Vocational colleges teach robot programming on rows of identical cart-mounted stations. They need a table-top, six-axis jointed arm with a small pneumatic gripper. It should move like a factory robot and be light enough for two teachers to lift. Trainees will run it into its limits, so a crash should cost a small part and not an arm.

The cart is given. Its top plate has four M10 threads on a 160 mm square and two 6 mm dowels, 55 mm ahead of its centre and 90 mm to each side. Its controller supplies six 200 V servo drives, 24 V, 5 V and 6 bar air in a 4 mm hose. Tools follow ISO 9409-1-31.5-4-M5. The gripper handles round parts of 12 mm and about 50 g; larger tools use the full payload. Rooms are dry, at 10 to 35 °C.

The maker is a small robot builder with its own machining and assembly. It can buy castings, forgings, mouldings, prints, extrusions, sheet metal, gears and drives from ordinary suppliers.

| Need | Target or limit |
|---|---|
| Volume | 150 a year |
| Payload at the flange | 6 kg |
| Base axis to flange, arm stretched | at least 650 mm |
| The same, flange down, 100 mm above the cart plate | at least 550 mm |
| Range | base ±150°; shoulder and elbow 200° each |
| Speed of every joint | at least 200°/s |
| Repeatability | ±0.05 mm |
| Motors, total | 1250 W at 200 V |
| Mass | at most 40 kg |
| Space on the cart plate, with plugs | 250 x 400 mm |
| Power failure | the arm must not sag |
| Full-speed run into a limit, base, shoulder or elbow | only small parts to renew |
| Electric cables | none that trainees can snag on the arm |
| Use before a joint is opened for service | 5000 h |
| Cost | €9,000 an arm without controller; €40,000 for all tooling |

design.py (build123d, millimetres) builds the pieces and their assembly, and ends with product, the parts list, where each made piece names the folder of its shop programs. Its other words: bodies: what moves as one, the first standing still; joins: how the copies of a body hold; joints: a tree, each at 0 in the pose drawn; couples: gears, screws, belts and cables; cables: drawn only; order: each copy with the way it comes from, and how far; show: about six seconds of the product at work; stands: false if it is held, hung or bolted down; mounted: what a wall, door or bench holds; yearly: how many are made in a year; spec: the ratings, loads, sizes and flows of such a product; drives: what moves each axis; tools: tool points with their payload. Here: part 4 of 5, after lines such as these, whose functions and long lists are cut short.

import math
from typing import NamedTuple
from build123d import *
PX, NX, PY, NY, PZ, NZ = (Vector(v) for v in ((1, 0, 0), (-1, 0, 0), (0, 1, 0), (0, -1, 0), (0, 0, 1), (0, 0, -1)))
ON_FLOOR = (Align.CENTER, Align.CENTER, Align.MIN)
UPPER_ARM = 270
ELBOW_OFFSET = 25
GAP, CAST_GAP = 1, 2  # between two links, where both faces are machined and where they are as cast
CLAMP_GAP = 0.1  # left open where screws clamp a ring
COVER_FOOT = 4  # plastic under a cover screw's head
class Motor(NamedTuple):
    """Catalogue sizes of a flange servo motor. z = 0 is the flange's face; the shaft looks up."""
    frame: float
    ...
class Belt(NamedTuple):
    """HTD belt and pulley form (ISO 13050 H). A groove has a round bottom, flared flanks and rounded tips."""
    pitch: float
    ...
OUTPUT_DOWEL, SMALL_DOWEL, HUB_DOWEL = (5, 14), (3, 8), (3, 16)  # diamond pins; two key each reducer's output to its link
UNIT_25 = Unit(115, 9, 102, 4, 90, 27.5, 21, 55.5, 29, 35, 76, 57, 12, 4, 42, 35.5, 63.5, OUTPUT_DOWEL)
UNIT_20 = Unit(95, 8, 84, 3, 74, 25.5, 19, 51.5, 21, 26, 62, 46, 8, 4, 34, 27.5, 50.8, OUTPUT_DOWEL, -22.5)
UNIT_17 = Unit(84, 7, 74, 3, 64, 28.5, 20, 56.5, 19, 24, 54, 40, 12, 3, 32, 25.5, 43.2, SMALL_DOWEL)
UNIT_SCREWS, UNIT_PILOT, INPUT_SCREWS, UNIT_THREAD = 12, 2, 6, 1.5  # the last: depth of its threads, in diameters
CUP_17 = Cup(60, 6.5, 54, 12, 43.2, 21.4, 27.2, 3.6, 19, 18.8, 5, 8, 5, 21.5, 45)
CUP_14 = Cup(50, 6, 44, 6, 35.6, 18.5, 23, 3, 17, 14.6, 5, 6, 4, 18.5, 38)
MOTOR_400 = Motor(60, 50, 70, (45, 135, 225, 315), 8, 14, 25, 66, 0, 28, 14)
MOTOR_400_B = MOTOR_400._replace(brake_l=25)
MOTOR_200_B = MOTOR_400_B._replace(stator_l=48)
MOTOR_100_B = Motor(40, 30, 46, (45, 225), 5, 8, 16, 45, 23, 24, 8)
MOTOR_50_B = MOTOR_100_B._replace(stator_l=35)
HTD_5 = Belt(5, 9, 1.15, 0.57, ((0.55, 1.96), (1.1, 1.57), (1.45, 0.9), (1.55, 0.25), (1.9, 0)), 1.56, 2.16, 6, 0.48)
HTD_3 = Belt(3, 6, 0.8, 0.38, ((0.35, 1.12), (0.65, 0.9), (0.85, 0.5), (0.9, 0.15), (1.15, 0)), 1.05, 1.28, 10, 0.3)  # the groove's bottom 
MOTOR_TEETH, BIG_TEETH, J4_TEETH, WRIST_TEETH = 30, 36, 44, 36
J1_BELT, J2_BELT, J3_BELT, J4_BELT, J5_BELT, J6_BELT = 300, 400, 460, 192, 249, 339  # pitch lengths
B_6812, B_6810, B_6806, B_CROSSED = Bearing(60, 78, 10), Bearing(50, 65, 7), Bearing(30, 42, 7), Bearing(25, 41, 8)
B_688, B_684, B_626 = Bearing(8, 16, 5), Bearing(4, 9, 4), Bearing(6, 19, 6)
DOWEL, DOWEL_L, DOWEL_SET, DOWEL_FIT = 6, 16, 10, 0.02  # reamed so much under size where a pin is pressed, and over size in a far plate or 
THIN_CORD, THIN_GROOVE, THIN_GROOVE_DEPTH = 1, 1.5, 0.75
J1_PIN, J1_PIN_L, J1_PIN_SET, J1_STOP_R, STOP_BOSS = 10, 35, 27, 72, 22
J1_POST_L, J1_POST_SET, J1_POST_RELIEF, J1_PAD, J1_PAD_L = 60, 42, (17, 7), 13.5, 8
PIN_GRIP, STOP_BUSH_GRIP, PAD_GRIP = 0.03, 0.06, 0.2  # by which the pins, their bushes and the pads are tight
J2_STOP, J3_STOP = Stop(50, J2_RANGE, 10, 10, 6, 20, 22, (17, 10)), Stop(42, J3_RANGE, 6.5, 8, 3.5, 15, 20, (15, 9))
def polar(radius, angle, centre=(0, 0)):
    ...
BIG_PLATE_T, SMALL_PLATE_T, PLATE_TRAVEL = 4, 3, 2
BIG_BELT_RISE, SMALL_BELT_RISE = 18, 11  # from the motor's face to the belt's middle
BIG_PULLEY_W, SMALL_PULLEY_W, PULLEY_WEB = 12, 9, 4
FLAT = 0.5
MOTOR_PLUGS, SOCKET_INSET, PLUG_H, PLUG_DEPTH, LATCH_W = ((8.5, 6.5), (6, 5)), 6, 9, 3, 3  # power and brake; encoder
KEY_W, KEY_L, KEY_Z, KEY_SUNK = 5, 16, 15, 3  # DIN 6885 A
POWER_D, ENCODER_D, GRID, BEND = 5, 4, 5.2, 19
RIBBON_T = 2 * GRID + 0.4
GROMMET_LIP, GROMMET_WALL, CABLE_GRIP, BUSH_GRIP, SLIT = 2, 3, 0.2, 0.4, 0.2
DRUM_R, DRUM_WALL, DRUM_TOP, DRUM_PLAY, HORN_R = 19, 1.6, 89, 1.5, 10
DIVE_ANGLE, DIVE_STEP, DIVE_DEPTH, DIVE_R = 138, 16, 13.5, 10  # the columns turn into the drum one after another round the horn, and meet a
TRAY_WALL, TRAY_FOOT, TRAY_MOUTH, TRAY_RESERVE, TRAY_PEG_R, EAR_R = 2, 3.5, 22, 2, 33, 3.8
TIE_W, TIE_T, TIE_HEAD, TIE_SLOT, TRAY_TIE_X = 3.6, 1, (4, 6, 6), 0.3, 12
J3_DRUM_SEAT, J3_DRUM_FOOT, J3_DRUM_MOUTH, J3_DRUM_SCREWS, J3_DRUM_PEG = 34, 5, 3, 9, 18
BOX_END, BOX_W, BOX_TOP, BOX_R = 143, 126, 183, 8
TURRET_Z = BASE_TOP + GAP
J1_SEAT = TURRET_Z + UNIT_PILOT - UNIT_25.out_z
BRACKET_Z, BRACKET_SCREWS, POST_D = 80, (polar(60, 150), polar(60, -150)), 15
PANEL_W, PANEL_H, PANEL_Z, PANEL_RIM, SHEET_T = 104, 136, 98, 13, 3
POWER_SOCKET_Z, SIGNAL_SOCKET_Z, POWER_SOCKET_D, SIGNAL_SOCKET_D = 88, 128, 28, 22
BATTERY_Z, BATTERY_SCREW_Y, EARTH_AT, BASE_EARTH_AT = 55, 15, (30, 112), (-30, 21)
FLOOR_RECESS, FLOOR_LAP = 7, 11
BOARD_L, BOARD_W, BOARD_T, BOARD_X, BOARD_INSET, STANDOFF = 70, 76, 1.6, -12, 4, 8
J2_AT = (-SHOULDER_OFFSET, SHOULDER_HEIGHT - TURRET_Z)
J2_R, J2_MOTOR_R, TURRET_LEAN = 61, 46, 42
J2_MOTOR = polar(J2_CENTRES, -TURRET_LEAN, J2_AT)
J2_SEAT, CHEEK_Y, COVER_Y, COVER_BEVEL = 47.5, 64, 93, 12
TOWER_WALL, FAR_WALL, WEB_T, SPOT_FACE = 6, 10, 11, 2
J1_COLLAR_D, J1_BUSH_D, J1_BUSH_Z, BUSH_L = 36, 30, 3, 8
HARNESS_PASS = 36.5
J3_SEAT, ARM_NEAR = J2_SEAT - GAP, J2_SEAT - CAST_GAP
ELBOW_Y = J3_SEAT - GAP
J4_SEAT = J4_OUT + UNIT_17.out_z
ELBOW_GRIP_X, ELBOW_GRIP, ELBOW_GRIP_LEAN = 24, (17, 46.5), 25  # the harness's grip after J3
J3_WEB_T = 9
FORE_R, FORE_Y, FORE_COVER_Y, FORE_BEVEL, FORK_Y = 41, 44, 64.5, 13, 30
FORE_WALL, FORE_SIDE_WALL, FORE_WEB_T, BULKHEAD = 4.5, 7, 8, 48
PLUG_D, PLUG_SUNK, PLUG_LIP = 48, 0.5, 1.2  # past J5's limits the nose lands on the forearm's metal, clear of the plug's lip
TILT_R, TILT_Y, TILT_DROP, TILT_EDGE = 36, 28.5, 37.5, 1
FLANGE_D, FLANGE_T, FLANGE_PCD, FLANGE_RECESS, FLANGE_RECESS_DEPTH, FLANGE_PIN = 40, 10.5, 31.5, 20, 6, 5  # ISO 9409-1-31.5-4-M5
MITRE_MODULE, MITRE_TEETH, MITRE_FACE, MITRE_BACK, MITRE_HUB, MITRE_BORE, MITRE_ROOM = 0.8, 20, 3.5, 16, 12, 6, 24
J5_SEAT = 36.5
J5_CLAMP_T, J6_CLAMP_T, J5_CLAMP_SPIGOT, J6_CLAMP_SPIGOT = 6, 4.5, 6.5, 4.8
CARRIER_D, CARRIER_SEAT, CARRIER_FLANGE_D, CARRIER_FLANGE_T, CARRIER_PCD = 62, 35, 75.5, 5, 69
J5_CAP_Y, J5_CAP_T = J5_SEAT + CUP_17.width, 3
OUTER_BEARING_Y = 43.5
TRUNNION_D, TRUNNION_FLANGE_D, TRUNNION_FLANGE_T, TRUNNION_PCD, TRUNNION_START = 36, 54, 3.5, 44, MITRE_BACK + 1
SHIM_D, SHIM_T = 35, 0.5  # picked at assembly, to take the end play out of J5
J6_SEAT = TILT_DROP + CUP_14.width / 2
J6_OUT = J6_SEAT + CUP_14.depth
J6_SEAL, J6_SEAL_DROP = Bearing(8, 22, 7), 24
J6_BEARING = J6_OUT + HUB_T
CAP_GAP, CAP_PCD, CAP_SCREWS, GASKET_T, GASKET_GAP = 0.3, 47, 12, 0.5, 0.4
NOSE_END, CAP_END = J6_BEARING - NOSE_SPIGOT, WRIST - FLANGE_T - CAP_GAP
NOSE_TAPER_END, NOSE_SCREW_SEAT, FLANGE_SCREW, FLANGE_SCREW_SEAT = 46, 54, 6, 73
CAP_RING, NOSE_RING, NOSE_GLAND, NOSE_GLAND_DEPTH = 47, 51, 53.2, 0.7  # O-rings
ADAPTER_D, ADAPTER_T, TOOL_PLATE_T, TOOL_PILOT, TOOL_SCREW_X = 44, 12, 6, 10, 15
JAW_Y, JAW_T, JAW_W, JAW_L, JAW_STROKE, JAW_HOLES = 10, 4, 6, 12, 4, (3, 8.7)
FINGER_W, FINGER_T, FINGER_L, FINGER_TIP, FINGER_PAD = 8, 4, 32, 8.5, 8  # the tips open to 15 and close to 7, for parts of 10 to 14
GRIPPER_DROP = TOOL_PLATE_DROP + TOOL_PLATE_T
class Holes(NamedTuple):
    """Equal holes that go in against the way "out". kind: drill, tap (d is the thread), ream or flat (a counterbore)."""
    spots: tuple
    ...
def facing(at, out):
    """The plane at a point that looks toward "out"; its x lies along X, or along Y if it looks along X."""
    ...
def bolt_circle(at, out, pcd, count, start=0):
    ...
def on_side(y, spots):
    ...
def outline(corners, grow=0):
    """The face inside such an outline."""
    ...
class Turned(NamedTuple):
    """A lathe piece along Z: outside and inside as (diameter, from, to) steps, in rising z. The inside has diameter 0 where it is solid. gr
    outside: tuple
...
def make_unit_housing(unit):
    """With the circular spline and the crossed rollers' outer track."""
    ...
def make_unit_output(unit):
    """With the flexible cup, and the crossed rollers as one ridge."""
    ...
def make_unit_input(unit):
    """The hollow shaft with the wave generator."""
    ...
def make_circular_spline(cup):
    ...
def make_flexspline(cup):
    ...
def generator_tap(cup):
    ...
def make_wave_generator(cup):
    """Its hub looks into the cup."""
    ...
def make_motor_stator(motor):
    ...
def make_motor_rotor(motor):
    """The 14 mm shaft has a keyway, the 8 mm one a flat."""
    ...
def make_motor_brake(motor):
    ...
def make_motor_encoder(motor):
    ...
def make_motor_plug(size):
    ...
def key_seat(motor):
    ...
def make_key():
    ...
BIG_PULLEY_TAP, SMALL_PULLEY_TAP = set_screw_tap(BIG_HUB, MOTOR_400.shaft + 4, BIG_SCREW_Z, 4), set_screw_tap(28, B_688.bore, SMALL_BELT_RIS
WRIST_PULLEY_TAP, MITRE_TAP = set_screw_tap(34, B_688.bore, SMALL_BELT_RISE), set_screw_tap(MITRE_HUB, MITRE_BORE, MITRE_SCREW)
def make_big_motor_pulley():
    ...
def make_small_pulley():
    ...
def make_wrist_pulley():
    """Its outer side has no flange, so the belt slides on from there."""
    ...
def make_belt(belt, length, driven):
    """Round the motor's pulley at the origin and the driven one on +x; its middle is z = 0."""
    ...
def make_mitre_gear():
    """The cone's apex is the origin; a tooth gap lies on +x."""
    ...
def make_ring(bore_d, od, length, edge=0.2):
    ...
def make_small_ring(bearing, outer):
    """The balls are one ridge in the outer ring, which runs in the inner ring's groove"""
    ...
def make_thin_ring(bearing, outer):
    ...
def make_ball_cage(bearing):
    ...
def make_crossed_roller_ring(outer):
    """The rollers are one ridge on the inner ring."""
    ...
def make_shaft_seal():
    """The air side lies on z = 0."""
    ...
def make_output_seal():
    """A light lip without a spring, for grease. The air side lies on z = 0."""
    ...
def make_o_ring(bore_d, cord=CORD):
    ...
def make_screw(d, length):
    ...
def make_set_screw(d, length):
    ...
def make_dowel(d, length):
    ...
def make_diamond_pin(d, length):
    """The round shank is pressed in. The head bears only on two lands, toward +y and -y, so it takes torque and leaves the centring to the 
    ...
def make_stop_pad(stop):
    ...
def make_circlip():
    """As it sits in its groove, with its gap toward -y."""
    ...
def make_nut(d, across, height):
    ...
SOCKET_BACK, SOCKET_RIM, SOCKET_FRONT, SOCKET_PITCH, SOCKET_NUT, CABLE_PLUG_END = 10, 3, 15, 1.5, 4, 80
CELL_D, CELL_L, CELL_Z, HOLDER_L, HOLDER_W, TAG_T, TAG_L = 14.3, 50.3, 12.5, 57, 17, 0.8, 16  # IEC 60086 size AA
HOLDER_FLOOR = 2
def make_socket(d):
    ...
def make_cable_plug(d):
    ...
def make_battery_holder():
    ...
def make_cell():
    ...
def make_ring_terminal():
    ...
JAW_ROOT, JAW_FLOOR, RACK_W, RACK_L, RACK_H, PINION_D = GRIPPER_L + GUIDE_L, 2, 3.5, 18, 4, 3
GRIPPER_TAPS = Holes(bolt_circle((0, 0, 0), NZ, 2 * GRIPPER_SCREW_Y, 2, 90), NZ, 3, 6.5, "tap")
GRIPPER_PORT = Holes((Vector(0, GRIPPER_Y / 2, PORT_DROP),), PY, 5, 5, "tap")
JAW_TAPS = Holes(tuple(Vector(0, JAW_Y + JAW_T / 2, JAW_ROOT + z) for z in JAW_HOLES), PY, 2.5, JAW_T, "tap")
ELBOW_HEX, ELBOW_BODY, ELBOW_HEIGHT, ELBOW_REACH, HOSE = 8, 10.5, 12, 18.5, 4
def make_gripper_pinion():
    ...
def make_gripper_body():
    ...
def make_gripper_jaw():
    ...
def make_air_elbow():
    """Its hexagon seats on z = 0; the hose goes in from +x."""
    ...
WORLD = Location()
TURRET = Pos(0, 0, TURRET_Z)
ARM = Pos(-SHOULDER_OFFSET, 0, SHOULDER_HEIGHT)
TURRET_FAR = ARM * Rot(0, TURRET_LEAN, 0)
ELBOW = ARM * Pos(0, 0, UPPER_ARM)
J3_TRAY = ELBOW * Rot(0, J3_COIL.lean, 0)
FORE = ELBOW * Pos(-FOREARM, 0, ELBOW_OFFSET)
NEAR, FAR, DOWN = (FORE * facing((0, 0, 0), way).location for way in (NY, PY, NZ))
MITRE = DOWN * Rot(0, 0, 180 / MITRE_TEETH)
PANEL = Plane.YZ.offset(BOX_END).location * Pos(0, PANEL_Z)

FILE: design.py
BOARD = Pos(BOARD_X, 0, FLOOR_RECESS - SHEET_T + STANDOFF)
HOLDER = facing((BOX_END, 0, BATTERY_Z), NX).location
EARTH = facing((BOX_END, *EARTH_AT), NX).location
BASE_EARTH = facing(BASE_EARTH_TAP.spots[0], PX).location * Rot(0, 0, 180)
POWER_SOCKET, SIGNAL_SOCKET = (facing((BOX_END + SHEET_T, 0, z), PX).location for z in (POWER_SOCKET_Z, SIGNAL_SOCKET_Z))
GRIPPER = DOWN * Pos(0, 0, GRIPPER_DROP)
JAWS = (GRIPPER, GRIPPER * Rot(0, 0, 180))
AIR_ELBOW = GRIPPER * facing(GRIPPER_PORT.spots[0], PY).location
J1_TUBE_PLACE, J4_TUBE_PLACE, PLUG_PLACE = TURRET * Pos(0, 0, TURRET_FLOOR), FORE * facing((FORE_WEB_X, 0, 0), NX).location, FORE * facing((BULKHEAD + PLUG_SUNK, 0, 0), PX).location


def xyz(point):
    return [round(v, 4) + 0 for v in Vector(point)]


def up(z):
    return Pos(0, 0, z)


def at_holes(frame, holes, rise=0):
    """A place over each hole, looking out of it."""
    return [frame * facing(spot + holes.out * rise, holes.out).location for spot in holes.spots]


def at_pin_holes(frame, holes, rise):
    """The same for a pair of diamond pins, with x along the line that joins them."""
    first, second = holes.spots
    return [frame * Plane(spot + holes.out * rise, x_dir=second - first, z_dir=holes.out).location for spot in holes.spots]


class Drive(NamedTuple):
    """A motor with its belt. face: the motor's face; way: the belt's direction on it; roll: how its case is turned, to aim the plugs."""
    link: str
    motor: Motor
    face: Location
    belt: Belt
    length: float
    teeth: int
    way: float = 0
    roll: float = 0

    @property
    def case(self):
        return self.face * Rot(0, 0, self.roll)

    @property
    def rotor(self):
        return self.face * Rot(0, 0, self.way)

    @property
    def belt_place(self):
        return self.rotor * up(BIG_BELT_RISE if self.belt is HTD_5 else SMALL_BELT_RISE)

    @property
    def plugs(self):
        return [self.case * facing(spot, NY).location for spot in self.motor.sockets]


J1 = Drive("base", MOTOR_400, J1_MOTOR_PLANE.location, HTD_5, J1_BELT, BIG_TEETH)
J2 = Drive("turret", MOTOR_400_B, TURRET * J2_MOTOR_PLANE.location, HTD_5, J2_BELT, BIG_TEETH)
J3 = Drive("upper arm", MOTOR_200_B, ARM * J3_MOTOR_PLANE.location, HTD_5, J3_BELT, BIG_TEETH, roll=-90)
J4 = Drive("elbow", MOTOR_100_B, ELBOW * J4_MOTOR_PLANE.location, HTD_3, J4_BELT, J4_TEETH, J4_BELT_WAY)
J5 = Drive("forearm", MOTOR_100_B, FORE * J5_MOTOR_PLANE.location, HTD_3, J5_BELT, WRIST_TEETH)
J6 = Drive("forearm", MOTOR_50_B, FORE * J6_MOTOR_PLANE.location, HTD_3, J6_BELT, WRIST_TEETH)
DRIVES = {"J1": J1, "J2": J2, "J3": J3, "J4": J4, "J5": J5, "J6": J6}

# Reducers: each input is turned so that its pulley meshes with the belt
J1_UNIT = up(J1_SEAT)
J2_OUTPUT = ARM * facing((0, -J2_SEAT, 0), PY).location
J2_UNIT = J2_OUTPUT * Rot(0, 0, TURRET_LEAN)
J3_UNIT = ELBOW * facing((0, -J3_SEAT, 0), PY).location
J3_INPUT = J3_UNIT * Rot(0, 0, -J3_BELT_WAY)
J4_UNIT = ELBOW * facing((J4_SEAT, 0, ELBOW_OFFSET), NX).location
J4_INPUT = J4_UNIT * Rot(0, 0, J4_BELT_WAY)
J5_CUP = NEAR * up(J5_SEAT)
J6_CUP = FORE * up(-J6_SEAT)
J6_GENERATOR = J6_CUP * Rot(0, 0, -180 / MITRE_TEETH)
J5_RING, J6_RING = J5_CUP * up(CUP_17.boss_t - CUP_17.depth), J6_CUP * up(CUP_14.boss_t - CUP_14.depth)
BIG_PULLEYS = (J1.rotor, J2.rotor, J3.rotor)
SMALL_PULLEYS, WRIST_PULLEYS = (J4.rotor, J5.rotor, J6.rotor), (NEAR * up(FORE_Y), FAR * up(FORE_Y))
BEARINGS_6810 = (ELBOW * facing((0, ELBOW_Y, 0), NY).location, NEAR * up(J5_BEARING_Y))
BEARING_6812, BEARING_6806 = ARM * facing((0, J3_SEAT, 0), NY).location, FAR * up(TILT_Y - B_6806.width)
BEARINGS_688 = (NEAR * up(OUTER_BEARING_Y), FAR * up(TRUNNION_START), FAR * up(OUTER_BEARING_Y))
BEARINGS_684 = (J5_RING * up(J5_CLAMP_T - B_684.width), J6_RING * up(J6_CLAMP_T - B_684.width))
J1_POST_PLACE, J1_PIN_PLACE = at_holes(WORLD, BASE_STOP_HOLE, -J1_POST_SET)[0], at_holes(TURRET, TURRET_STOP_HOLE, -J1_PIN_SET)[0]
J2_STOP_PLACE, J3_STOP_PLACE = (frame * facing(on_side(plate.seat, [plate.stop])[0], NY).location for frame, plate in ((TURRET_FAR, TURRET_PLATE), (ARM, ARM_PLATE)))

OUTPUT_DOWELS = [place for frame, holes in ((TURRET, TURRET_OUT_DOWELS), (ARM, ARM_OUT_DOWELS), (ELBOW, ELBOW_OUT_DOWELS)) for place in at_pin_holes(frame, holes, -OUTPUT_DOWEL[1] / 2)]
SMALL_DOWELS = at_pin_holes(FORE, FORE_OUT_DOWELS, -SMALL_DOWEL[1] / 2) + at_pin_holes(FORE, TILT_CUP_DOWELS, -TILT_CUP_DOWEL_SET)
HUB_DOWEL_PLACES = at_pin_holes(DOWN, HUB_DOWELS, J6_OUT - HUB_DOWEL_TOP - HUB_DOWEL[1])
DOWELS = at_holes(TURRET, TURRET_FAR_DOWELS, -DOWEL_SET) + at_holes(ARM, ARM_FAR_DOWELS, -DOWEL_SET)


def keeper(place, piece):
    """The O-ring in an acetal piece's groove: its bore, and its place."""
    d, z, width = piece.groove
    return int(d), place * up(z + width / 2)


J1_KEEPER, J4_KEEPER, PLUG_KEEPER = keeper(J1_TUBE_PLACE, J1_TUBE), keeper(J4_TUBE_PLACE, J4_TUBE), keeper(PLUG_PLACE, FORE_PLUG)


class Screws(NamedTuple):
    """Screws of one length in a group of tapped holes, through so much grip."""
    length: float
    frame: Location
    taps: Holes
    grip: float


def unit_screws(name, unit, frames, lengths, web):
    housing, output, spinning = frames
    flange = Holes(bolt_circle((0, 0, 0), PZ, unit.pcd, UNIT_SCREWS, 15), PZ, unit.screw, 0)
    return {f"{name} flange": Screws(lengths[0], housing, flange, unit.flange_t), f"{name} output": Screws(lengths[1], output, unit_output_taps(unit), web),
            f"{name} pulley": Screws(8, spinning, unit_input_taps(unit), PULLEY_WEB)}


SCREWS = {
    **unit_screws("J1", UNIT_25, (J1_UNIT, J1_UNIT, J1_UNIT), (20, 16), WEB_T),
    **unit_screws("J2", UNIT_25, (J2_UNIT, J2_OUTPUT, J2_UNIT), (20, 16), WEB_T),
    **unit_screws("J3", UNIT_20, (J3_UNIT, J3_UNIT, J3_INPUT), (16, 14), J3_WEB_T),
    **unit_screws("J4", UNIT_17, (J4_UNIT, J4_UNIT, J4_INPUT), (12, 12), FORE_WEB_T),
    **{f"{name} motor": Screws(12, d.face, BIG_PLATE.taps, d.motor.flange_t) if d.belt is HTD_5 else Screws(8, d.face, SMALL_PLATE.taps, d.motor.flange_t) for name, d in DRIVES.items()},
    "J1 plate": Screws(12, WORLD, J1_PLATE_TAPS, BIG_PLATE_T),
    "J2 plate": Screws(12, TURRET, J2_PLATE_TAPS, BIG_PLATE_T),
    "J3 plate": Screws(12, ARM, J3_PLATE_TAPS, BIG_PLATE_T),
    "J4 plate": Screws(10, ELBOW, J4_PLATE_TAPS, BIG_PLATE_T),
    "J5 plate": Screws(10, FORE, J5_PLATE_TAPS, SMALL_PLATE_T),
    "J6 plate": Screws(10, FORE, J6_PLATE_TAPS, SMALL_PLATE_T),
    "turret plate": Screws(20, TURRET, TURRET_FAR_TAPS, FAR_PLATE_GRIP),
    "arm plate": Screws(20, ARM, ARM_FAR_TAPS, FAR_PLATE_GRIP),
    "J2 tray": Screws(10, TURRET_FAR, TURRET_PLATE.tray_holes[0], TRAY_FOOT),
    "J3 tray": Screws(10, ARM, ARM_PLATE.tray_holes[0], TRAY_FOOT),
    "J2 drum": Screws(10, ARM, J2_DRUM_TAPS, COVER_FOOT),
    "J3 drum": Screws(8, ELBOW, J3_DRUM_TAPS, J3_DRUM_FOOT),
    "elbow bracket": Screws(10, ELBOW, ELBOW_LUG_TAPS, SHEET_T),
    "carrier": Screws(10, FORE, FORE_CARRIER_TAPS, CARRIER_FLANGE_T),
    "J5 cup": Screws(20, FORE, TILT_CUP_TAPS._replace(spots=TILT_CUP_TAPS.spots[:4]), CUP_17.boss_t + J5_CLAMP_T),
    "J5 cup by the gears": Screws(16, FORE, TILT_CUP_TAPS._replace(spots=TILT_CUP_TAPS.spots[4:]), CUP_17.boss_t + J5_CLAMP_T),
    "J5 cap": Screws(14, NEAR, CARRIER_TAPS, CUP_17.width + J5_CAP_T),
    "trunnion": Screws(10, FORE, FORE_TRUNNION_TAPS, TRUNNION_FLANGE_T),
    "nose": Screws(25, FORE, TILT_J6_TAPS, NOSE_SCREW_SEAT - J6_SEAT + CUP_14.width),
    "J6 cup": Screws(14, DOWN, HUB_CUP_TAPS, CUP_14.boss_t + J6_CLAMP_T),
    "tool flange": Screws(12, DOWN, HUB_TAP, FLANGE_SCREW_SEAT - HUB_END),
    "bearing cap": Screws(20, DOWN, NOSE_TAPS, CAP_END - NOSE_END),
    "adapter": Screws(12, DOWN, FLANGE_TAPS, ADAPTER_T / 2),
    "gripper plate": Screws(12, DOWN, ADAPTER_TAPS, TOOL_PLATE_T),
    "gripper": Screws(8, GRIPPER, GRIPPER_TAPS, TOOL_PLATE_T - GRIPPER_SCREW_SINK),
    "near finger": Screws(8, JAWS[0], JAW_TAPS, FINGER_T),
    "far finger": Screws(8, JAWS[1], JAW_TAPS, FINGER_T),
    "turret cover near": Screws(10, TURRET, TURRET_NEAR_COVER_TAPS, COVER_FOOT),
    "turret cover far": Screws(10, TURRET_FAR, TURRET_PLATE.outer_holes[1], COVER_FOOT),
    "turret lid": Screws(10, TURRET, LID_TAPS, COVER_FOOT),
    "arm cover near": Screws(10, ARM, ARM_NEAR_COVER_TAPS, COVER_FOOT),
    "arm cover far": Screws(10, ARM, ARM_PLATE.outer_holes[1], COVER_FOOT),
    "elbow cover": Screws(10, ELBOW, ELBOW_COVER_TAPS, COVER_FOOT),
    "forearm cover near": Screws(10, FORE, FORE_NEAR_COVER_TAPS, COVER_FOOT),
    "forearm cover far": Screws(10, FORE, FORE_FAR_COVER_TAPS, COVER_FOOT),
    "panel": Screws(12, WORLD, PANEL_TAPS, SHEET_T),
    "holder": Screws(5, PANEL, HOLDER_TAPS, HOLDER_FLOOR),
    "base earth": Screws(6, WORLD, BASE_EARTH_TAP, TAG_T),
    "bracket": Screws(12, WORLD, BRACKET_TAPS, SHEET_T),
    "floor plate": Screws(8, WORLD, FLOOR_TAPS, SHEET_T),
    "board": Screws(8, BOARD, Holes(tuple(Vector(x, y, 0) for x, y in BOARD_SCREWS), PZ, 3, STANDOFF), BOARD_T),
}


def screws_of_size(d, length):
    """(group, place) of every screw of that size."""
    return [(name, place) for name, s in SCREWS.items() if (s.taps.d, s.length) == (d, length) for place in at_holes(s.frame, s.taps, s.grip)]


def screw_places(d, length):
    return [place for _, place in screws_of_size(d, length)]


def set_screw_place(frame, tap, tip, length):
    return frame * facing((tip + length, 0, tap.spots[0].Z), PX).location


KEY_SCREWS = [set_screw_place(p, BIG_PULLEY_TAP, MOTOR_400.shaft / 2 - KEY_SUNK + KEY_W, 6) for p in BIG_PULLEYS]
LONG_SET_SCREWS = [set_screw_place(p, tap, B_688.bore / 2 - FLAT, 6) for p, tap in (*((p, SMALL_PULLEY_TAP) for p in SMALL_PULLEYS), *((p, WRIST_PULLEY_TAP) for p in WRIST_PULLEYS), (J5_CUP, generator_tap(CUP_17)))]
SHORT_SET_SCREWS = [set_screw_place(p, tap, MITRE_BORE / 2 - FLAT, 4) for p, tap in ((FAR, MITRE_TAP), (MITRE, MITRE_TAP), (J6_GENERATOR, generator_tap(CUP_14)))]


# ================================================================ Harness: a ribbon of two layers, with one column (power and encoder cable) for each motor
# Each cable is high-flex robot cable, rated for 360 degrees of twist a metre: loose ETFE cores of 0.05 mm strands in a braided screen and a slack sleeve, made to roll at a radius of five diameters.
# Six AWG 22 cores of 1.25 lie in the power cable, three AWG 26 pairs in the encoder's. Each link grips the ribbon just after its joint, before any cable leaves for a plug.
# It twists through J1 and J4. At J2 and J3 it only bends, in a coil between two ties; there each layer is laced flat with PTFE tape and greased, and the two slide on each other
ORIGINS = {"base": WORLD, "turret": TURRET, "upper arm": ARM, "elbow": ELBOW, "forearm": FORE, "flange": FORE}
RIBBON_Y = CHEEK_Y + RIBBON_T / 2
HEADER_H, ENCODER_HEADERS, SIGNAL_HEADER, BATTERY_HEADER = 7, {joint: (22.5 - 9 * n, 2) for n, joint in enumerate(DRIVES)}, (4, 26), (16, -24)
J2_ALONG, J2_ACROSS = Vector(J2_MOTOR_PLANE.x_dir), -Vector(J2_MOTOR_PLANE.y_dir)


def spot(body, at, way):
    """A point of a cable, given in its link's frame."""
    return body, ORIGINS[body].position + Vector(at), Vector(way).normalized()


def by_j2(run, y, across=0):
    """In the turret, from the J2 motor's axis along and across its belt."""
    return Vector(J2_MOTOR[0], y, J2_MOTOR[1]) + J2_ALONG * run + J2_ACROSS * across


def laid(start, end, d, lead, *corners):
    """The bends of a cable of diameter d between two spots of one link: straight on for the lead, round the corners, and straight in for the last number."""
    (body, a, way), (_, b, way_in), (*corners, tail) = start, end, corners
    line, points = [a, a + way * lead, *(ORIGINS[body].position + Vector(at) for at in corners), b - way_in * tail, b], []
    for before, at, after in zip(line, line[1:], line[2:]):
        u, v = (at - before).normalized(), (after - at).normalized()
        reach = (3 * d + 0.1) * max(math.tan(math.radians(u.get_angle(v) / 2)), 0.45)
        points += [(body, at - u * reach, u), (body, at + v * reach, v)]
    return points


def wrung(start, end, middle, steps=48):
    """A cable between two spots of one link, where the ribbon turns over as it is laid. middle: the control points of the ribbon's centre line."""
    body, line = start[0], Edge.make_bezier(*(ORIGINS[start[0]].position + Vector(at) for at in middle))
    frames = [Plane(line @ 0, z_dir=line % 0)]
    for k in range(1, steps + 1):
        way, side = line % (k / steps), frames[-1].x_dir
        frames.append(Plane(line @ (k / steps), x_dir=side - way * side.dot(way), z_dir=way))
    a, b, points = frames[0].to_local_coords(start[1]), frames[-1].to_local_coords(end[1]), []
    twist = math.degrees(math.atan2(a.cross(b).Z, a.dot(b)))
    for k, frame in enumerate(frames):
        share = (1 - math.cos(math.pi * k / steps)) / 2
        points.append(frame.from_local_coords(a.normalized().rotate(Axis.Z, twist * share) * (a.length + (b.length - a.length) * share)))
    return [(body, at, ((at - before).normalized() + (after - at).normalized()).normalized()) for before, at, after in zip(points[2::3], points[3::3], points[4::3])]


def coiled(coil, bodies, n, layer):
    """A cable through a coil as drawn: in along the bay, round the tray, through the bight, round drum and horn, and down into the drum.
    Only the two ties hold it; between them it lies loose, and its bight rolls as the drum turns. bodies: the tray's link and the drum's."""
    frame, y, inset = Plane(ORIGINS[bodies[1]] * Rot(0, coil.lean, 0)), coil.floor + (6.5 - n) * GRID, layer * LAYER_PITCH
    arcs, tie = coil.arcs(layer, 0, coil.bight(layer, 0)), 90 + coil.wrap(0)
    arcs.append((polar(DRUM_R - HORN_R, tie), INNER_TURN - inset - DRUM_R + HORN_R, tie, tie + DIVE_ANGLE + (6.5 - n - coil.columns / 2) * DIVE_STEP))
    points = [(bodies[0], Vector(x, y, OUTER_TURN - inset), NX) for x in (coil.lead, TRAY_TIE_X)]
    for k, (centre, r, start, end) in enumerate(arcs):
        steps = math.ceil(abs(end - start) / 45)
        for a in (start + (end - start) * step / steps for step in range(steps + 1)):
            (at,), (way,) = on_side(y, [polar(r, a, centre)]), on_side(0, [polar(1, a + 90)])
            if (at - points[-1][1]).length > 1:
                points.append((bodies[k > 2], at, way))
    (body, at, way), dive = points[-1], 3 * (POWER_D, ENCODER_D)[layer] + 0.1
    foot = at + (way + NY) * dive
    points += [(body, Vector(foot.X, level, foot.Z), NY) for level in (foot.Y, coil.floor - DIVE_DEPTH)]
    return [(body, frame.from_local_coords(at), way.rotate(Axis.Y, coil.lean)) for body, at, way in points]


def into_tray(coil, run=0):
    """The ribbon's middle, so far before it reaches the bay's side; from the coil's axis."""
    return Vector(coil.lead + run, coil.floor + coil.columns * GRID / 2, OUTER_TURN - LAYER_PITCH / 2).rotate(Axis.Y, coil.lean)


def out_of_drum(coil, run=0):
    """The ribbon's middle, so far after all its cables have turned into the drum."""
    return on_side(coil.floor - DIVE_DEPTH - run, [polar(-DIVE_R, coil.tie_angle)])[0]


ARM_NECK, ARM_PASS, LOOP_X, J1_SLACK_Z, J1_SLACK = Vector(-4, 17, 40), (-12, 98), 30, 106, 5.5
LOOP_TOP = Vector(LOOP_X, *ELBOW_GRIP) - ELBOW_BRACKET.x_dir * GRID / 2
LOOP_WAY = (Vector(LOOP_X, 0, ELBOW_OFFSET) - LOOP_TOP).normalized()
LOOP_AXIS = Axis((0, 0, 0), PX.cross(LOOP_WAY))
GROMMET_FACES = (-GROMMET_LIP, SHEET_T + GROMMET_LIP)
GROMMET_SPOTS = [spot("base", (0, 0, BRACKET_Z + z), PZ) for z in GROMMET_FACES]
J1_TUBE_SPOTS = [spot("base", (0, 0, TURRET_Z + TURRET_FLOOR + J1_TUBE.inside[0][1]), PZ), *(spot("turret", (0, 0, TURRET_FLOOR + z), PZ) for z in (J1_BUSH_Z, J1_TUBE_TOP))]
TURRET_EXIT, ARM_EXIT, ELBOW_ENTRY = by_j2(-HARNESS_PASS, RIBBON_Y - BEND), Vector(ARM_PASS[0], RIBBON_Y, ARM_PASS[1] + BEND), ELBOW_BRACKET.origin - PX * GROMMET_LIP
# The ribbon's middle on its ways to and from the coils, where it lies still
TO_J2_COIL = (TURRET_EXIT, TURRET_EXIT + PY * 7, (1, 124, 45), (-25, 55, 141), *(on_side(0, [J2_AT])[0] + into_tray(J2_COIL, run) for run in (23, 0)))
FROM_J2_COIL = (*(out_of_drum(J2_COIL, run) for run in (0, 13)), (0, 35, 2), (3, 38, 2), ARM_NECK - PZ * 19, ARM_NECK)
TO_J3_COIL = (ARM_EXIT, ARM_EXIT + PZ * 30, *(PZ * UPPER_ARM + into_tray(J3_COIL, run) for run in (42, 0)))
FROM_J3_COIL = (*(out_of_drum(J3_COIL, run) for run in (0, 20)), (-12, 40, 12), (-7, 18, 3), ELBOW_ENTRY - PX * 47, ELBOW_ENTRY)
# (the first motor that is still served, the point, the way across the ribbon): before J2's coil, between the coils, and after J3's
LOWER_TRUNK = (
    *((2, point, PX) for point in GROMMET_SPOTS),
    *((3, point, PX) for point in J1_TUBE_SPOTS),
    (3, spot("turret", by_j2(-HARNESS_PASS, 33), PY), J2_ACROSS),
    (3, spot("turret", TURRET_EXIT, PY), J2_ACROSS),
)
ARM_TRUNK = (
    (3, spot("upper arm", ARM_NECK, PZ), PX),
    (4, spot("upper arm", (ARM_PASS[0], 19, ARM_PASS[1] - BEND), PZ), PX),
    (4, spot("upper arm", (ARM_PASS[0], 19 + BEND, ARM_PASS[1]), PY), PX),
    (4, spot("upper arm", (ARM_PASS[0], RIBBON_Y - BEND, ARM_PASS[1]), PY), PX),
    (4, spot("upper arm", ARM_EXIT, PZ), PX),
)
UPPER_TRUNK = (
    *((4, spot("elbow", ELBOW_BRACKET.origin + PX * x, PX), ELBOW_BRACKET.x_dir) for x in GROMMET_FACES),
    # Behind the elbow's grip the wrist's cables make a free loop above the J4 motor, which gives J4's twist its slack
    *((5, spot("elbow", LOOP_TOP + (LOOP_WAY - LOOP_WAY.rotate(LOOP_AXIS, a)) * BEND, PX.rotate(LOOP_AXIS, a)), ELBOW_BRACKET.x_dir.rotate(LOOP_AXIS, a)) for a in (0, 90, 180)),
    (5, spot("elbow", (-12, 0, ELBOW_OFFSET), NX), (PY + PZ).normalized()),
    (5, spot("forearm", (FORE_WEB_X + BUSH_L, 0, 0), NX), PZ),
)
J2_IN_TUBE = (Vector(GRID, -7, 0), Vector(GRID, 6.6, 0))  # its two cables lie beside the ribbon there
# From the ribbon (for J1, from the socket and the board) to each motor's plug: (power cable, encoder cable), each as lead, corners, tail
TAILS = {
    1: ((16, (120, 40, 82), (61, 40, 78), 17), (32, (30, 38, 48), 15)),
    2: ((12, (36, -5, 52), by_j2(-40, 33, 42), 19), (9, (26, 33, 52), by_j2(-40, 33, 36), 13)),
    3: ((16, 30), (16, 30)),
    4: ((10, 8), (33, (60, 17, 24), 9)),
    5: ((22, (144, -2.6, 33), (69, -2.6, 33), 16), (22, (144, 2.6, 33), (81, 2.6, 33), 16)),
    6: ((22, (144, -2.6, -33.6), (82, 17, -33.6), (82, -20, -33.6), 16.6), (22, (144, 2.6, -29.2), (111, 29, -29.2), (92, 11, -29.2), 12.2)),
}


def socket_pin(y, z):
    return spot("base", (BOX_END + SHEET_T - SOCKET_BACK, y, z), NX)


def header(place, way):
    return spot("base", (BOARD * Pos(*place, BOARD_T + HEADER_H)).position, way)


def in_ribbon(trunk, n, layer):
    return [(body, at + across * ((first + 6) / 2 - n) * GRID + way.cross(across) * (layer - 0.5) * GRID, way) for first, (body, at, way), across in trunk if n >= first]

def motor_cable(n, layer):
    """layer 0 is power and brake, from the power socket; layer 1 is the encoder's, from the board, with a bight that lets the floor plate be plugged outside."""
    drive, d, column, points = DRIVES[f"J{n}"], (POWER_D, ENCODER_D)[layer], (4 - n) * GRID, in_ribbon(LOWER_TRUNK, n, layer)
    for coil, way_in, way_out, trunk in ((J2_COIL, TO_J2_COIL, FROM_J2_COIL, ARM_TRUNK), (J3_COIL, TO_J3_COIL, FROM_J3_COIL, UPPER_TRUNK)):
        if beyond := in_ribbon(trunk, n, layer):
            turns = coiled(coil, (points[-1][0], beyond[0][0]), n, layer)
            points += [*wrung(points[-1], turns[0], way_in), *turns, *wrung(turns[-1], beyond[0], way_out), *beyond]
    if n == 2:
        points += [(body, at + J2_IN_TUBE[layer], way) for body, at, way in J1_TUBE_SPOTS]
    if n > 1:  # under the tube the cables bow apart, which gives J1's twist its slack
        bow = PX if n == 3 else (NY, PY)[layer]
        points.insert(len(GROMMET_SPOTS), spot("base", Vector(column, (layer - 0.5) * GRID, J1_SLACK_Z) + bow * J1_SLACK, PZ))
    if n == 1:
        points = [header(ENCODER_HEADERS["J1"], PZ) if layer else socket_pin(4, POWER_SOCKET_Z - 4)]
    elif layer:
        start = header(ENCODER_HEADERS[f"J{n}"], PZ)
        points = [start, *laid(start, points[0], d, 20, (start[1].X, 58, 40.6), (start[1].X, 58, 65.5), 12.5), *points]
    else:
        start, high, low = socket_pin(-3, POWER_SOCKET_Z + column), POWER_SOCKET_Z + column, 52 + column
        points = [start, *laid(start, points[0], d, 16, (120, -42, high), (93 - column / 4, -42, high), (36 - column / 4, -42, low), (column, -42, low), BRACKET_Z - GROMMET_LIP - low), *points]
    plug = drive.plugs[layer] * up(PLUG_H)
    end = (drive.link, plug.position, -Plane(plug).z_dir)
    return [*points, *laid(points[-1], end, d, *TAILS[n][layer]), end]


def lead(d, finish, start, end, *route):
    return cable(d, finish, [start, *laid(start, end, d, *route), end])


def cable(d, finish, points):
    return {"d": d, "finish": finish, "through": [[body, xyz(at), xyz(way)] for body, at, way in points]}


def outside_lead(z, y):
    """From a plug on the panel down to the cart."""
    end = BOX_END + SHEET_T + CABLE_PLUG_END
    return [spot("base", (end, 0, z), PX), spot("base", (end + 30, y / 3, z - 32), NZ), spot("base", (end + 26, y, 0), NZ)]


# The hose hangs in two free loops, from the cart to one closed clip on the forearm and from there to the gripper. Each is long enough for its joints' whole ranges
CLIP_RISE, CLIP_AT = 4, (112, 5)
CLIP_SPOT = spot("forearm", (CLIP_AT[0], -FORE_COVER_Y - CLIP_RISE, CLIP_AT[1]), NX)
HOSE_CLIP = Plane(CLIP_SPOT[1] + PY * CLIP_RISE, x_dir=NX, z_dir=NY).location
HOSE_RUN = (
    spot("base", (205, -50, 0), (-0.5, 0, 0.85)), spot("base", (156, -58, 82), (-0.15, -0.15, 1)), spot("base", (136, -75, 185), (-0.4, -0.25, 0.9)), spot("base", (90, -98, 222), (-0.85, -0.5, 0.1)),
    spot("turret", (10, -150, 32), (-0.85, -0.52, 0.05)), spot("turret", (-121, -210, 105), (-0.45, -0.1, 0.9)), spot("upper arm", (-3, -180, 104), (0.27, 0.25, 0.93)),
    spot("upper arm", (12, -150, 252), (-0.5, 0.3, 0.8)), spot("elbow", (-85, -82, 28), (-0.9, 0.45, 0.08)), CLIP_SPOT,
    spot("forearm", (-8, -150, -9), (-0.62, -0.7, -0.35)), spot("forearm", (-7, -170, -70), (0.55, 0.45, -0.7)), spot("flange", (30, -90, -106), (0.25, 0.95, -0.2)), spot("flange", (40, -42, -113), (0.1, 1, -0.1)),
    spot("flange", (AIR_ELBOW * Pos(ELBOW_REACH, 0, ELBOW_HEIGHT)).position - FORE.position, NX),
)
CABLES = [
    *(cable(d, finish, motor_cable(n, layer)) for n in range(1, 7) for layer, (d, finish) in enumerate(((POWER_D, "orange plastic"), (ENCODER_D, "green plastic")))),
    lead(5, "grey plastic", socket_pin(0, SIGNAL_SOCKET_Z), header(SIGNAL_HEADER, NZ), 16, (120, 47, 122), (120, 47, 35.8), (40, 47, 35.8), 15.2),
    lead(2.5, "red plastic", spot("base", (BOX_END - CELL_Z - 2.5, 1.5 - HOLDER_L / 2, BATTERY_Z), NX), header(BATTERY_HEADER, NZ), 12, (110, -46, 30), (-30, -56, 30), (-30, -30, 30), 9.4),
    cable(2.5, "green plastic", [socket_pin(7, POWER_SOCKET_Z + 3), spot("base", (125, 15, 87), (0, 0.85, -0.5)), spot("base", (133, 27, 84), (0.85, 0.45, 0.2)), spot("base", (BOX_END - 2.2, EARTH_AT[0], EARTH_AT[1] - TAG_L), PZ)]),
    cable(2.5, "green plastic", [spot("base", (BOX_END + 2.2, BASE_EARTH_AT[0] - TAG_L, BASE_EARTH_AT[1]), NY), spot("base", (BOX_END + 14, BASE_EARTH_AT[0] - TAG_L - 14, 0), NZ)]),
    cable(10, "black rubber", outside_lead(POWER_SOCKET_Z, -15)),
    cable(8, "black rubber", outside_lead(SIGNAL_SOCKET_Z, 30)),
    cable(HOSE, "blue plastic", HOSE_RUN),
]


def make_cable_tie(coil):
    """Squeezes the ribbon onto a wall, whose face is x = 0; its head lies behind the wall."""
    with BuildPart() as tie:
        with BuildSketch() as strap:
            add(outline(tie_loop(coil), TIE_T))
            add(outline(tie_loop(coil)), mode=Mode.SUBTRACT)
        extrude(strap.sketch, TIE_W / 2, both=True)
        with Locations((DRUM_WALL + TIE_T, 0, 0)):
            Box(*TIE_HEAD, align=(Align.MIN, Align.CENTER, Align.CENTER))
    return tie.part


def cut_harness_window(columns, *more):
    """A little tighter than the ribbon, whose power cables lie toward -y, and slit to one side, so that the grip closes round a made-up loom."""
    end = (columns - 1) * GRID / 2
    ribbon = ((-end, -GRID / 2, POWER_D / 2), (end, -GRID / 2, POWER_D / 2), (end, GRID / 2, ENCODER_D / 2), (-end, GRID / 2, ENCODER_D / 2))
    with BuildSketch() as window:
        add([outline(corners, -CABLE_GRIP) for corners in (ribbon, *more)])
        Rectangle(end + 2 * GRID, SLIT, align=(Align.MAX, Align.CENTER))
    extrude(window.sketch, BUSH_L, both=True, mode=Mode.SUBTRACT)


def make_grommet(columns):
    """Grips the ribbon in a bracket, which lies on z = 0."""
    with BuildPart() as grommet:
        extrude(outline(grommet_seat(columns)), SHEET_T)
        for z in (-GROMMET_LIP, SHEET_T):
            extrude(Pos(0, 0, z) * outline(grommet_seat(columns), GROMMET_LIP), GROMMET_LIP)
        cut_harness_window(columns)
    return grommet.part


def cable_bush(tube, *window):
    """It is a little larger than the tube's mouth, which shuts its slit."""
    with BuildPart() as bush:
        turn(Turned(((tube.inside[-1][0] + BUSH_GRIP, -BUSH_L, 0),), edge=0.6))
        cut_harness_window(*window)
    return bush.part


def make_j1_cable_bush():
    """Grips all ten cables in the J1 tube's collar, before the J2 motor's leave the ribbon."""
    return cable_bush(J1_TUBE, 4, [(p.X, p.Y, d / 2) for p, d in zip(J2_IN_TUBE, (POWER_D, ENCODER_D))])


def make_cable_bush():
    """Grips the wrist's four cables in the J4 tube."""
    return cable_bush(J4_TUBE, 2)


def make_hose_clip():
    with BuildPart() as clip:
        Box(10, 12, 1.2, align=ON_FLOOR)
        Box(5, HOSE + 2.4, CLIP_RISE + HOSE / 2 + 1.2, align=ON_FLOOR)
        with Locations((0, 0, CLIP_RISE)):
            Cylinder(HOSE / 2 + 0.1, 5, rotation=(0, 90, 0), mode=Mode.SUBTRACT)
    return clip.part


# ================================================================ Assembly
if __name__ == "__main__":
    forearm_cover, big_plate, wrist_plate, pulley_25, finger = make_forearm_cover(), make_big_motor_plate(), make_wrist_motor_plate(), make_pulley_25(), make_finger()
    housing_25, output_25, input_25 = make_unit_housing(UNIT_25), make_unit_output(UNIT_25), make_unit_input(UNIT_25)
    power_plug, encoder_plug = map(make_motor_plug, MOTOR_PLUGS)
    key, big_pulley, small_pulley, wrist_pulley, mitre_gear, jaw = make_key(), make_big_motor_pulley(), make_small_pulley(), make_wrist_pulley(), make_mitre_gear(), make_gripper_jaw()
    outer_6810, inner_6810, balls_6810 = make_thin_ring(B_6810, True), make_thin_ring(B_6810, False), make_ball_cage(B_6810)
    outer_688, inner_688, outer_684, inner_684 = (make_small_ring(small, outer) for small in (B_688, B_684) for outer in (True, False))
    dowel, output_dowel, small_dowel, hub_dowel = make_dowel(DOWEL, DOWEL_L), make_diamond_pin(*OUTPUT_DOWEL), make_diamond_pin(*SMALL_DOWEL), make_diamond_pin(*HUB_DOWEL)
    j2_tie, j3_tie, terminal, standoff = make_cable_tie(J2_COIL), make_cable_tie(J3_COIL), make_ring_terminal(), make_ring(3, STANDOFF_D, STANDOFF, 0.05)
    screw = {(s.taps.d, s.length): make_screw(s.taps.d, s.length) for s in SCREWS.values()}
    set_screw = {size: make_set_screw(*size) for size in ((3, 4), (3, 6), (4, 6))}
    assembly = Compound(children=[
        WORLD * make_base(),  # Base-1
        TURRET * make_turret(),  # Turret-1
        TURRET_FAR * make_turret_plate(),  # Turret plate-1
        ARM * make_upper_arm(),  # Upper arm-1
        ARM * make_arm_plate(),  # Arm plate-1
        ELBOW * make_elbow_housing(),  # Elbow housing-1
        FORE * make_forearm(),  # Forearm-1
        FORE * make_tilt_housing(),  # Tilt housing-1
        TURRET * Plane.XZ.offset(CHEEK_Y).location * make_turret_cover_near(),  # Turret cover near-1
        TURRET * Plane.XZ.offset(-CHEEK_Y).location * make_turret_cover_far(),  # Turret cover far-1
        TURRET * LID_PLANE.location * make_turret_lid(),  # Turret lid-1
        ARM * Plane.XZ.offset(CHEEK_Y).location * make_arm_cover_near(),  # Arm cover near-1
        ARM * Plane.XZ.offset(-CHEEK_Y).location * make_arm_cover_far(),  # Arm cover far-1
        ELBOW * make_elbow_cover(),  # Elbow cover-1
        *[side * up(FORE_Y) * forearm_cover for side in (NEAR, FAR)],  # Forearm cover
        J1.face * make_j1_motor_plate(),  # J1 motor plate-1
        *[drive.face * big_plate for drive in (J2, J3)],  # Big motor plate
        J4.face * make_j4_motor_plate(),  # J4 motor plate-1
        *[drive.face * wrist_plate for drive in (J5, J6)],  # Wrist motor plate
        *[place * up(-UNIT_25.in_z) * pulley_25 for place in (J1_UNIT, J2_UNIT)],  # Pulley 25
        J3_INPUT * up(-UNIT_20.in_z) * make_pulley_20(),  # Pulley 20-1
        J4_INPUT * up(-UNIT_17.in_z) * make_pulley_17(),  # Pulley 17-1
        J1_TUBE_PLACE * make_j1_tube(),  # J1 tube-1
        J4_TUBE_PLACE * make_j4_tube(),  # J4 tube-1
        PLUG_PLACE * make_forearm_plug(),  # Forearm plug-1
        NEAR * make_spline_carrier(),  # Spline carrier-1
        NEAR * make_input_cap(),  # Input cap-1
        NEAR * make_j5_shaft(),  # J5 shaft-1
        J5_RING * make_j5_clamp_ring(),  # J5 clamp ring-1
        FAR * make_trunnion(),  # Trunnion-1
        FAR * make_cross_shaft(),  # Cross shaft-1
        MITRE * make_j6_shaft(),  # J6 shaft-1
        J6_RING * make_j6_clamp_ring(),  # J6 clamp ring-1
        DOWN * make_wrist_nose(),  # Wrist nose-1
        DOWN * make_bearing_cap(),  # Bearing cap-1
        DOWN * up(NOSE_END + (GASKET_GAP - GASKET_T) / 2) * make_cap_gasket(),  # Cap gasket-1
        DOWN * make_output_hub(),  # Output hub-1
        DOWN * make_tool_flange(),  # Tool flange-1
        DOWN * make_tool_adapter(),  # Tool adapter-1
        DOWN * make_gripper_plate(),  # Gripper plate-1
        *[place * Pos(0, JAW_Y + JAW_T / 2, JAW_ROOT) * finger for place in JAWS],  # Finger
        PANEL * make_panel(),  # Panel-1
        up(FLOOR_RECESS - SHEET_T) * make_floor_plate(),  # Floor plate-1
        up(BRACKET_Z) * make_harness_bracket(),  # Harness bracket-1
        ELBOW * make_elbow_bracket(),  # Elbow bracket-1
        ARM * make_j2_drum(),  # J2 drum-1
        TURRET_FAR * make_j2_tray(),  # J2 tray-1
        ELBOW * make_j3_drum(),  # J3 drum-1
        J3_TRAY * make_j3_tray(),  # J3 tray-1
        BOARD * make_encoder_board(),  # Encoder board-1
        *[place * housing_25 for place in (J1_UNIT, J2_UNIT)],  # Reducer 25 housing
        *[place * output_25 for place in (J1_UNIT, J2_OUTPUT)],  # Reducer 25 output
        *[place * input_25 for place in (J1_UNIT, J2_UNIT)],  # Reducer 25 input
        J3_UNIT * make_unit_housing(UNIT_20),  # Reducer 20 housing-1
        J3_UNIT * make_unit_output(UNIT_20),  # Reducer 20 output-1
        J3_INPUT * make_unit_input(UNIT_20),  # Reducer 20 input-1
        J4_UNIT * make_unit_housing(UNIT_17),  # Reducer 17 housing-1
        J4_UNIT * make_unit_output(UNIT_17),  # Reducer 17 output-1
        J4_INPUT * make_unit_input(UNIT_17),  # Reducer 17 input-1
        J5_CUP * make_circular_spline(CUP_17),  # J5 circular spline-1
        J5_CUP * make_flexspline(CUP_17),  # J5 flexspline-1
        J5_CUP * make_wave_generator(CUP_17),  # J5 wave generator-1
        J6_CUP * make_circular_spline(CUP_14),  # J6 circular spline-1
        J6_CUP * make_flexspline(CUP_14),  # J6 flexspline-1
        J6_GENERATOR * make_wave_generator(CUP_14),  # J6 wave generator-1
        J1.case * make_motor_stator(J1.motor),  # J1 stator-1
        J1.rotor * make_motor_rotor(J1.motor),  # J1 rotor-1
        J1.case * make_motor_encoder(J1.motor),  # J1 encoder-1
        J1.belt_place * make_belt(J1.belt, J1.length, J1.teeth),  # J1 belt-1
        J2.case * make_motor_stator(J2.motor),  # J2 stator-1
        J2.rotor * make_motor_rotor(J2.motor),  # J2 rotor-1
        J2.case * make_motor_brake(J2.motor),  # J2 brake-1
        J2.case * make_motor_encoder(J2.motor),  # J2 encoder-1
        J2.belt_place * make_belt(J2.belt, J2.length, J2.teeth),  # J2 belt-1
        J3.case * make_motor_stator(J3.motor),  # J3 stator-1
        J3.rotor * make_motor_rotor(J3.motor),  # J3 rotor-1
        J3.case * make_motor_brake(J3.motor),  # J3 brake-1
        J3.case * make_motor_encoder(J3.motor),  # J3 encoder-1
        J3.belt_place * make_belt(J3.belt, J3.length, J3.teeth),  # J3 belt-1
        J4.case * make_motor_stator(J4.motor),  # J4 stator-1
        J4.rotor * make_motor_rotor(J4.motor),  # J4 rotor-1
        J4.case * make_motor_brake(J4.motor),  # J4 brake-1
        J4.case * make_motor_encoder(J4.motor),  # J4 encoder-1
        J4.belt_place * make_belt(J4.belt, J4.length, J4.teeth),  # J4 belt-1
        J5.case * make_motor_stator(J5.motor),  # J5 stator-1
        J5.rotor * make_motor_rotor(J5.motor),  # J5 rotor-1
        J5.case * make_motor_brake(J5.motor),  # J5 brake-1
        J5.case * make_motor_encoder(J5.motor),  # J5 encoder-1
        J5.belt_place * make_belt(J5.belt, J5.length, J5.teeth),  # J5 belt-1
        J6.case * make_motor_stator(J6.motor),  # J6 stator-1
        J6.rotor * make_motor_rotor(J6.motor),  # J6 rotor-1
        J6.case * make_motor_brake(J6.motor),  # J6 brake-1
        J6.case * make_motor_encoder(J6.motor),  # J6 encoder-1
        J6.belt_place * make_belt(J6.belt, J6.length, J6.teeth),  # J6 belt-1
        *[drive.plugs[0] * power_plug for drive in DRIVES.values()],  # Motor plug
        *[drive.plugs[1] * encoder_plug for drive in DRIVES.values()],  # Encoder plug
        *[place * key_seat(MOTOR_400) * key for place in BIG_PULLEYS],  # Key
        *[place * big_pulley for place in BIG_PULLEYS],  # Big motor pulley
        *[place * small_pulley for place in SMALL_PULLEYS],  # Small pulley
        *[place * wrist_pulley for place in WRIST_PULLEYS],  # Wrist pulley
        *[place * mitre_gear for place in (FAR, MITRE)],  # Mitre gear
        BEARING_6812 * make_thin_ring(B_6812, True),  # Bearing 6812 outer ring-1
        BEARING_6812 * make_thin_ring(B_6812, False),  # Bearing 6812 inner ring-1
        BEARING_6812 * make_ball_cage(B_6812),  # Bearing 6812 balls-1
        *[place * outer_6810 for place in BEARINGS_6810],  # Bearing 6810 outer ring
        *[place * inner_6810 for place in BEARINGS_6810],  # Bearing 6810 inner ring
        *[place * balls_6810 for place in BEARINGS_6810],  # Bearing 6810 balls
        BEARING_6806 * make_thin_ring(B_6806, True),  # Bearing 6806 outer ring-1
        BEARING_6806 * make_thin_ring(B_6806, False),  # Bearing 6806 inner ring-1
        BEARING_6806 * make_ball_cage(B_6806),  # Bearing 6806 balls-1
        *[place * outer_688 for place in BEARINGS_688],  # Bearing 688 outer ring
        *[place * inner_688 for place in BEARINGS_688],  # Bearing 688 inner ring
        *[place * outer_684 for place in BEARINGS_684],  # Bearing 684 outer ring
        *[place * inner_684 for place in BEARINGS_684],  # Bearing 684 inner ring
        DOWN * up(MITRE_BACK) * make_small_ring(B_626, True),  # Bearing 626 outer ring-1
        DOWN * up(MITRE_BACK) * make_small_ring(B_626, False),  # Bearing 626 inner ring-1
        DOWN * up(J6_BEARING) * make_crossed_roller_ring(True),  # Crossed roller outer ring-1
        DOWN * up(J6_BEARING) * make_crossed_roller_ring(False),  # Crossed roller inner ring-1
        DOWN * up(J6_SEAL_DROP) * make_shaft_seal(),  # Shaft seal-1
        NEAR * up(J5_CAP_Y + THIN_GROOVE_DEPTH / 2) * make_o_ring(CAP_RING, THIN_CORD),  # Cap O-ring-1
        DOWN * facing((0, 0, CAP_END), NZ).location * make_output_seal(),  # Output seal-1
        DOWN * up(TILT_DROP + (CLAMP_GAP + NOSE_GLAND_DEPTH) / 2) * make_o_ring(NOSE_RING, THIN_CORD),  # Nose O-ring-1
        J1_KEEPER[1] * make_o_ring(J1_KEEPER[0]),  # J1 tube O-ring-1
        J4_KEEPER[1] * make_o_ring(J4_KEEPER[0]),  # J4 tube O-ring-1
        PLUG_KEEPER[1] * make_o_ring(PLUG_KEEPER[0]),  # Plug O-ring-1
        FAR * up(TILT_Y) * make_ring(B_6806.bore + 0.1, SHIM_D, SHIM_T, 0.05),  # Shim-1
        MITRE * up(J6_SHAFT.groove[1]) * make_circlip(),  # Circlip-1
        J1_POST_PLACE * make_j1_stop_post(),  # J1 stop post-1
        J1_POST_PLACE * up(J1_POST_L - J1_POST.edge - J1_PAD_L) * make_ring(J1_PIN - PAD_GRIP, J1_PAD, J1_PAD_L),  # J1 stop pad-1
        J1_PIN_PLACE * make_dowel(J1_PIN, J1_PIN_L),  # J1 stop pin-1
        J2_STOP_PLACE * make_stop_bush(),  # Stop bush-1
        J2_STOP_PLACE * make_stop_pin(),  # Stop pin-1

        J2_STOP_PLACE * up(GAP + J2_STOP.head) * make_stop_pad(J2_STOP),  # Stop pad-1
        J3_STOP_PLACE * make_j3_stop_bush(),  # J3 stop bush-1
        J3_STOP_PLACE * make_j3_stop_pin(),  # J3 stop pin-1
        J3_STOP_PLACE * up(GAP + J3_STOP.head) * make_stop_pad(J3_STOP),  # J3 stop pad-1
        *[place * dowel for place in DOWELS],  # Dowel
        *[place * output_dowel for place in OUTPUT_DOWELS],  # Output dowel
        *[place * small_dowel for place in SMALL_DOWELS],  # Small dowel
        *[place * hub_dowel for place in HUB_DOWEL_PLACES],  # Hub dowel
        at_holes(DOWN, ADAPTER_PIN_HOLE, -TOOL_PIN_SET)[0] * make_dowel(FLANGE_PIN, TOOL_PIN_L),  # Tool pin-1
        *[BOARD * Pos(x, y, -STANDOFF) * standoff for x, y in BOARD_SCREWS],  # Standoff
        POWER_SOCKET * make_socket(POWER_SOCKET_D),  # Power socket-1
        POWER_SOCKET * up(-SHEET_T - SOCKET_NUT) * make_nut(POWER_SOCKET_D, POWER_SOCKET_D + 6, SOCKET_NUT),  # Power socket nut-1
        POWER_SOCKET * make_cable_plug(POWER_SOCKET_D),  # Power plug-1
        SIGNAL_SOCKET * make_socket(SIGNAL_SOCKET_D),  # Signal socket-1
        SIGNAL_SOCKET * up(-SHEET_T - SOCKET_NUT) * make_nut(SIGNAL_SOCKET_D, SIGNAL_SOCKET_D + 5, SOCKET_NUT),  # Signal socket nut-1
        SIGNAL_SOCKET * make_cable_plug(SIGNAL_SOCKET_D),  # Signal plug-1
        HOLDER * make_battery_holder(),  # Battery holder-1
        HOLDER * facing((-CELL_L / 2, 0, CELL_Z), PX).location * make_cell(),  # Backup cell-1
        EARTH * up(-SHEET_T) * make_dowel(4, 12),  # Earth stud-1
        *[place * terminal for place in (EARTH * Rot(0, 0, 90), BASE_EARTH)],  # Earth terminal
        EARTH * up(TAG_T) * make_nut(4, 7, 3.2),  # Earth nut-1
        up(BRACKET_Z) * make_grommet(BASE_COLUMNS),  # Grommet-1
        J1_TUBE_PLACE * up(J1_TUBE_TOP) * make_j1_cable_bush(),  # J1 cable bush-1
        ELBOW * ELBOW_BRACKET.location * make_grommet(ELBOW_COLUMNS),  # Elbow grommet-1
        J4_TUBE_PLACE * Rot(0, 0, -90) * make_cable_bush(),  # Cable bush-1
        *[frame * plane.location * j2_tie for frame, plane in ((TURRET_FAR, tray_tie(J2_COIL)), (ARM, drum_tie(J2_COIL)))],  # J2 cable tie
        *[frame * plane.location * j3_tie for frame, plane in ((J3_TRAY, tray_tie(J3_COIL)), (ELBOW, drum_tie(J3_COIL)))],  # J3 cable tie
        HOSE_CLIP * make_hose_clip(),  # Hose clip-1
        GRIPPER * make_gripper_body(),  # Gripper body-1
        *[place * jaw for place in JAWS],  # Gripper jaw
        GRIPPER * make_gripper_pinion(),  # Gripper pinion-1
        AIR_ELBOW * make_air_elbow(),  # Air elbow-1
        *[place * set_screw[3, 4] for place in SHORT_SET_SCREWS],  # Set screw M3x4
        *[place * set_screw[3, 6] for place in LONG_SET_SCREWS],  # Set screw M3x6
        *[place * set_screw[4, 6] for place in KEY_SCREWS],  # Set screw M4x6
        *[place * screw[2.5, 8] for place in screw_places(2.5, 8)],  # Screw M2.5x8
        *[place * screw[2.5, 20] for place in screw_places(2.5, 20)],  # Screw M2.5x20
        *[place * screw[3, 5] for place in screw_places(3, 5)],  # Screw M3x5
        *[place * screw[3, 8] for place in screw_places(3, 8)],  # Screw M3x8
        *[place * screw[3, 10] for place in screw_places(3, 10)],  # Screw M3x10
        *[place * screw[3, 12] for place in screw_places(3, 12)],  # Screw M3x12
        *[place * screw[3, 14] for place in screw_places(3, 14)],  # Screw M3x14
        *[place * screw[3, 16] for place in screw_places(3, 16)],  # Screw M3x16
        *[place * screw[3, 25] for place in screw_places(3, 25)],  # Screw M3x25
        *[place * screw[4, 6] for place in screw_places(4, 6)],  # Screw M4x6
        *[place * screw[4, 12] for place in screw_places(4, 12)],  # Screw M4x12
        *[place * screw[4, 14] for place in screw_places(4, 14)],  # Screw M4x14
        *[place * screw[4, 16] for place in screw_places(4, 16)],  # Screw M4x16
        *[place * screw[4, 20] for place in screw_places(4, 20)],  # Screw M4x20
        *[place * screw[5, 12] for place in screw_places(5, 12)],  # Screw M5x12
        *[place * screw[5, 16] for place in screw_places(5, 16)],  # Screw M5x16
